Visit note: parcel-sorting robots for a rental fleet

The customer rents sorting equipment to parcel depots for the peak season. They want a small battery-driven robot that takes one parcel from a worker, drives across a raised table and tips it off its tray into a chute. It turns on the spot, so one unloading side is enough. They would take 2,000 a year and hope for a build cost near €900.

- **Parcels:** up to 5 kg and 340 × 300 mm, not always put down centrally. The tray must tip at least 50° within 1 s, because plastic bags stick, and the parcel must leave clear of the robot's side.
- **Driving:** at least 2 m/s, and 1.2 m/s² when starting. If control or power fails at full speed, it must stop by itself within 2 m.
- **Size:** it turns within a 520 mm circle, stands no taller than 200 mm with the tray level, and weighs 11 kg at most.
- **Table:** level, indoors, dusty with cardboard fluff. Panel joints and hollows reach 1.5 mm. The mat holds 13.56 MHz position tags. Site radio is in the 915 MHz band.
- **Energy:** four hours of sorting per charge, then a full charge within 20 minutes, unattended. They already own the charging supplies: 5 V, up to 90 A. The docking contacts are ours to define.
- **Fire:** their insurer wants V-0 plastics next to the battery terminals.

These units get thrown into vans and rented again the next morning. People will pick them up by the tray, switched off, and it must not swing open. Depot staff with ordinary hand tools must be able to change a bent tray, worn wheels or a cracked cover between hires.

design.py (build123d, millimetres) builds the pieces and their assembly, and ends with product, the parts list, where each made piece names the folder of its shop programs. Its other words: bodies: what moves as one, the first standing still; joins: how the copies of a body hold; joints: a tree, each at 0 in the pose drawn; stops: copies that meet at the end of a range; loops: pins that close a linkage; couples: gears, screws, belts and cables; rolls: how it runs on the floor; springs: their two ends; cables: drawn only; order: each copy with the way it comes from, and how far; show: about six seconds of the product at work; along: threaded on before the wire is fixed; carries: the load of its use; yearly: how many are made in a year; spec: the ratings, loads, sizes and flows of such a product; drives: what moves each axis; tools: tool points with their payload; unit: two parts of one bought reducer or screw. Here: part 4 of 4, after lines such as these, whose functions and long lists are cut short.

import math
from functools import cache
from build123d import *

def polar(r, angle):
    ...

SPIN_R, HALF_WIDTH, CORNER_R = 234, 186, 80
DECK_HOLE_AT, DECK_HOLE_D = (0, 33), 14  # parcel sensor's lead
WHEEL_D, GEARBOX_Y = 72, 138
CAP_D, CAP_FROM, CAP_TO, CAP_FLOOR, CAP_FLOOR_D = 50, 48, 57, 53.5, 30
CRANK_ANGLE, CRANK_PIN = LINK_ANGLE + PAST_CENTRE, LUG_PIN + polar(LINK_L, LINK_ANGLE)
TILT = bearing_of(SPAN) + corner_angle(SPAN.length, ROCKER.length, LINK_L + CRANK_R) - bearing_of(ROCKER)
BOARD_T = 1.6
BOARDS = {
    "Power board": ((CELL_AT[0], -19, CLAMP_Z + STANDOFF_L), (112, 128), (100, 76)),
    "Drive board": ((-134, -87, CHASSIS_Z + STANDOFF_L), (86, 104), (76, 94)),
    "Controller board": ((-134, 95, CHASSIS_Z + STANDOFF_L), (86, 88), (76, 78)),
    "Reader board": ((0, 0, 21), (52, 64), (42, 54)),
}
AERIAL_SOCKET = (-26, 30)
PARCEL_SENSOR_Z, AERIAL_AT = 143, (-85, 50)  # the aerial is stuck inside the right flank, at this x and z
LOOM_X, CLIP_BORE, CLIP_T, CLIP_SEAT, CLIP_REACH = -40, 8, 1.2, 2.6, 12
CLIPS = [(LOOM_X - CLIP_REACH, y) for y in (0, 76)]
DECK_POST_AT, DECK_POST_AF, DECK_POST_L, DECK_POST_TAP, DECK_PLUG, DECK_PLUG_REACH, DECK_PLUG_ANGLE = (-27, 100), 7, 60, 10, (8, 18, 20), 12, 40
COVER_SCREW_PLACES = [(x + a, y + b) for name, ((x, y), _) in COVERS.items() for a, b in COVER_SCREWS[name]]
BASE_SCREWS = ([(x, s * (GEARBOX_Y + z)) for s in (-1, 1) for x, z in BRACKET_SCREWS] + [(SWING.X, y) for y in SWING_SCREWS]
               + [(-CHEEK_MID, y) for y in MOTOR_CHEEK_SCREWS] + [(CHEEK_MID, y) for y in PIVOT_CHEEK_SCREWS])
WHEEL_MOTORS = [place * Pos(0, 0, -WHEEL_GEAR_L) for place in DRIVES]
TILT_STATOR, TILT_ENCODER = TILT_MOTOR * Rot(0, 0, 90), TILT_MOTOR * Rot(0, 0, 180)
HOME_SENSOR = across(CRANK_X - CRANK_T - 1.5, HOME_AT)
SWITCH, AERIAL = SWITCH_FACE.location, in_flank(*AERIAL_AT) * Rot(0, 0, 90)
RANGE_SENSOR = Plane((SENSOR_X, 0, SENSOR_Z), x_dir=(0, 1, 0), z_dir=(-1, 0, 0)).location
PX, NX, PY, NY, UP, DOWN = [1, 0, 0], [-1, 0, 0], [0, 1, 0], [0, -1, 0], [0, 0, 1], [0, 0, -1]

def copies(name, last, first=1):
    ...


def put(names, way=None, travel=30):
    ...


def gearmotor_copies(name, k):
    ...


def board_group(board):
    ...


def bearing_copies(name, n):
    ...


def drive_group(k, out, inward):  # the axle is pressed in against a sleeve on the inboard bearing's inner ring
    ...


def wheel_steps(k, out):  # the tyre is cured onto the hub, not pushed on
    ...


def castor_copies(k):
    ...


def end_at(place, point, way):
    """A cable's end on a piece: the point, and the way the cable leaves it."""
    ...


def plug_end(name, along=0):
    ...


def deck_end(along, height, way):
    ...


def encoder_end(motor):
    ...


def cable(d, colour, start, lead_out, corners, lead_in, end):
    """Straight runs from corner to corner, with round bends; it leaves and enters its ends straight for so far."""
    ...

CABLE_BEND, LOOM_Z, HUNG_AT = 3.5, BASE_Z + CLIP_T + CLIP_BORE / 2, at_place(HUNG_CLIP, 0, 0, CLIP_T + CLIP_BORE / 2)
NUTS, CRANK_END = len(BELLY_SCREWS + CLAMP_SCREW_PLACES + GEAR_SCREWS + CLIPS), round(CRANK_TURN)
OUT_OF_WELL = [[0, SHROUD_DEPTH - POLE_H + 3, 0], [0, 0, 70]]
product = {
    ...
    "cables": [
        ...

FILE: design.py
        cable(3, "grey", encoder_end(WHEEL_MOTORS[1]), 11, [(LOOM_X - 1, 45, 71), (LOOM_X - 1, 50, LOOM_Z + 2), (LOOM_X - 1, 103, LOOM_Z + 2), (-72, 105, 50)], 14.4, plug_end("right encoder")),
        cable(3, "grey", encoder_end(TILT_ENCODER), 12, [(-196, 90, 48)], 12, plug_end("tilt encoder")),
        cable(5, "grey", plug_end("drive out"), 19, [(-122.5, 40, 57), (-122.5, -100, 57)], 19, plug_end("drive in")),
        cable(4, "grey", plug_end("reader out"), 15, [(LOOM_X + 6, 16, 45), (LOOM_X + 1.8, 44, LOOM_Z - 0.6), (LOOM_X + 1.8, 114, LOOM_Z - 0.6), (-70, 116, 50)], 14.4, plug_end("reader")),
        cable(3, "black", end_at(HOME_SENSOR, (0, 0, -30), DOWN), 24, [], 25, plug_end("home")),
        cable(4, "grey", deck_end(0, 0, DOWN), 16, [(-60, 118, 66), (-104, 118, 80)], 44, plug_end("deck")),
        cable(1.2, "black", end_at(AERIAL, (0, 18, -0.8), DOWN), 12, [(-160, 150, 50)], 20, end_at(Pos(*BOARDS["Controller board"][0]), (*AERIAL_SOCKET, BOARD_T), UP)),
        # the two leads of the upper shell end in one plug, which is put in and pulled through the service opening with the shell on
        cable(3, "black", end_at(RANGE_SENSOR, (0, -6.5, 5), NY), 14, [(-214, 34, 113), (-112, *HUNG_AT[1:]), (-40, *HUNG_AT[1:])], 13, deck_end(4, DECK_PLUG[2], UP)),
        cable(3, "black", end_at(Pos(0, 0, PARCEL_SENSOR_Z), (0, 6.5, 0), PY), DECK_HOLE_AT[1] - 6.5, [(*DECK_HOLE_AT, 112)], 13, deck_end(-4, DECK_PLUG[2], UP)),
    ],
    "order": [
        put("Chassis plate-1"), put(copies("Clinch nut", 8), UP), put(copies("Clinch nut", NUTS, 9), DOWN), put(copies("Standoff", 8), DOWN),
        drive_group(1, NY, PY), put("@drive 1", UP, 60), drive_group(2, PY, NY), put("@drive 2", UP, 60), put(copies("Base screw", 8), DOWN),
        put([*copies("Castor post", 4), "Spring post-1"], UP), put(copies("Castor post screw", 5), DOWN),
        {"group": "front castor", "steps": [
            put("Front castor plate-1"), put(copies("Castor nut", 4), UP), put(castor_copies(1), DOWN), put(copies("Castor screw", 4), DOWN, 60),
            {"group": "swing block", "steps": [put("Swing block-1"), put("Guide bush-1", NY), put("Guide bush-2", PY), put("Swing pin-1", NY, 60)]},
            put("@swing block", DOWN), put("Swing pin screw-1", NY), put("Swing pin screw-2", PY)]},
        put("@front castor", UP, 70), put(copies("Base screw", 10, 9), DOWN), put("Castor spring-1", UP),
        {"group": "spring guide", "steps": [put("Spring guide-1"), put("Castor buffer-1", DOWN)]}, put("@spring guide", UP), put("Guide screw-1", UP, 40),
        {"group": "rear castor", "steps": [put("Rear castor plate-1"), put(castor_copies(2), DOWN), put(copies("Castor screw", 8, 5), DOWN, 60)]},
        put("@rear castor", UP, 70), put(copies("Castor post screw", 9, 6), UP),
        board_group("Drive board"), put("@Drive board", UP), board_group("Controller board"), put("@Controller board", UP), put(copies("Board screw", 8), UP),
        put(copies("Cable clip", len(CLIPS)), UP, 60), put(copies("Chassis screw", 12, 11), UP, 60),
        {"group": "tilt unit", "steps": [
            put("Motor cheek-1"), put(copies("Dowel", 6, 5), DOWN), put(["Stop pin-1", "Rest pin-1"], PX), put(bearing_copies("Pivot", 1), NX),
            {"group": "crank housing", "steps": [put("Crank housing-1"), put(bearing_copies("Crank", 2), NX), put("Crank spacer-2", NX), put("Crank shaft spacer-1", NX), put(bearing_copies("Crank", 1), NX)]},
            put("@crank housing", NX), {"group": "crank", "steps": [put("Crank-1"), put("Crank pin-1", PX), put("Crank shaft-1", NX)]}, put("@crank", PX, 40), put("Crank circlip-1", NX), put("Crank spacer-1", NX),
            put(gearmotor_copies("Tilt", 1), NX), put(copies("Tilt motor screw", 4), PX, 50), put("Crank set screw-1", [0, *tuple(polar(-1, CRANK_ANGLE))[:2]]),
            put("Home sensor-1", NX), put("Sensor nut-1", NX),
            {"group": "link", "steps": [put("Link-1"), put("Link bush-1", NX), put("Link bush-2", PX)]}, put("@link", PX), put("Crank pin clip-1", UP, 15),
            put("Pivot shaft-1", PX, 220),
            {"group": "pivot cheek", "steps": [put("Pivot cheek-1"), put("Rest pin-2", PX), put(bearing_copies("Pivot", 2), PX)]}, put("@pivot cheek", PX, 50),
            *(put(f"{name}-{k}", way, 40) for k, way in ((1, NX), (2, PX)) for name in ("Pivot sleeve", "Tray arm", "Pivot circlip")), put(copies("Arm set screw", 2), UP)]},
        put("@tilt unit", UP, 120), put(copies("Base screw", len(BASE_SCREWS), 11), DOWN),
        put([*copies("Insulator", 4), "Connector post-1"], UP, 70), put([*copies("Insulator screw", 4), "Connector screw-1"], DOWN), put("Deck connector-1", UP), put("Connector screw-2", UP),
        *(step for k in (1, 2) for step in ({"group": f"blade {k}", "steps": [put(f"Charge contact-{k}"), put(f"Contact nut-{k}", DOWN)]}, put(f"@blade {k}", UP))), put(copies("Contact screw", 4), UP),
        # the pack goes in shrouded and without leads; each lead is bolted at its dead end first, and the minus pole is joined last of all
        {"group": "battery", "steps": [put("Cell-1"), put("Cell-2", UP), put("Pole shroud-1", PY), put("Link bar-1", PY), put("Cell thermistor-1", PY), put(copies("Pole screw", 4, 3), PY)]},
        put("Battery pad-1", UP), put("@battery", UP, 80),
        {"group": "clamp", "steps": [put("Battery clamp-1"), put(copies("Standoff", 12, 9), DOWN), put("Battery pad-2", DOWN, 60)]}, put("@clamp", UP, 70),
        put(["Main fuse-1", "Supply fuse-1"], UP, 60), put(copies("Chassis screw", 8), UP, 70), put(["Link bar-4", "Supply lug-1"], UP), put("Terminal screw-7", UP),
        {"put": copies("Charge lug", 2), "path": OUT_OF_WELL}, put(copies("Terminal screw", 6, 5), UP), put("Pole screw-1", PY, 25),
        put("Charge relay-1", UP, 60), put(copies("Chassis screw", 10, 9), UP, 60), put(copies("Link bar", 3, 2), UP), put("Dock lug-1", UP), put(copies("Terminal screw", 4), UP),
        board_group("Power board"), put("@Power board", UP), put(copies("Board screw", 12, 9), UP),
        put("Charge lug-4", UP), put("Terminal screw-8", UP), put("Charge lug-3", PY), put("Supply lug-2", PY), put("Pole screw-2", PY), {"put": ["Pole cover-1"], "path": [[0, 6, 0], [0, 0, 75]]}, put(copies("Pole cover screw", 2), PY),
        put(copies("Shell post", 8), UP), put(copies("Post screw", 8), DOWN),
        {"group": "belly", "steps": [put("Lower shell-1"), board_group("Reader board"), put("@Reader board", UP), put(copies("Reader screw", 4), UP)]},
        put("@belly", DOWN, 110), put(copies("Belly screw", 8), DOWN), put(["Switch housing-1", "Switch rocker-1"], PY), put("Aerial-1", NY, 15),
        *wheel_steps(1, NY), *wheel_steps(2, PY),
        {"group": "top", "steps": [
            put("Upper shell-1"), put("Front window-1", PX, 15), put(copies("Long brush", 2) + copies("Short brush", 4), DOWN), put("Cable clip-3", DOWN), put("Clip screw-1", DOWN), put(copies("Rest insert", 4), UP), *(put([f"Rest stud-{k}", f"Tray rest-{k}"], UP) for k in range(1, 5)),
            {"group": "nose sensor", "steps": [put("Sensor bracket-1"), put(copies("Bracket nut", 2), PX), put("Obstacle sensor-1", NX), put(copies("Obstacle sensor screw", 2), NX)]}, put("@nose sensor", DOWN, 70), put(copies("Sensor bracket screw", 2), DOWN),
            {"group": "boss", "steps": [put("Sensor boss-1"), put("Parcel sensor-1", DOWN), put(copies("Parcel sensor screw", 2), DOWN)]}, put("@boss", UP), put(copies("Boss screw", 4), UP, 40)]},
        put("@top", UP, 130), put(copies("Shell screw", 8), UP), put(["Service cover-1", "Fuse cover-1"], UP), put(copies("Cover screw", len(COVER_SCREW_PLACES)), UP),
        # a straight driver reaches the link's last pin past the rear arm, and a socket its nut past the front one; taking it out frees the tray by hand
        {"group": "frame", "steps": [put("Tray frame-1"), put("Link lug-1", DOWN), put(copies("Frame screw", 6, 5), UP)]}, put("@frame", UP, 40), put(copies("Frame screw", 4), UP),
        put("Link pin-1", PX, 200), put("Link pin washer-1", NX), put("Link pin nut-1", NX),
        {"group": "tray", "steps": [put("Tray-1"), put(copies("Tray foot", 4), DOWN), put(copies("Tray screw", 16), UP)]}, put("@tray", UP, 50), put(copies("Tray screw", 20, 17), UP),
    ],
    "show": [{"move": {"roll": 400}, "seconds": 1.8}, {"move": {"crank": CRANK_END}, "seconds": 1.3}, {"move": {"crank": 0}, "seconds": 1.3}, {"move": {"roll": 0}, "seconds": 1.8}],
    "spec": {"grams": 10000, "size": [2 * SPIN_R, 2 * (GEARBOX_Y + CAP_TO), None], "volts": 4.6, "watts": 23, "run_hours": 4,
             "work": [{"drive": "crank", "by": "motor", "out": "tilt", "travel": round(TILT, 1), "newtons": 9000, "rated": 7000}],
             "loads": [{"joint": "crank", "newton_metres": 12}, {"joint": "left wheel", "newton_metres": 2}, {"joint": "right wheel", "newton_metres": 2}]},
}
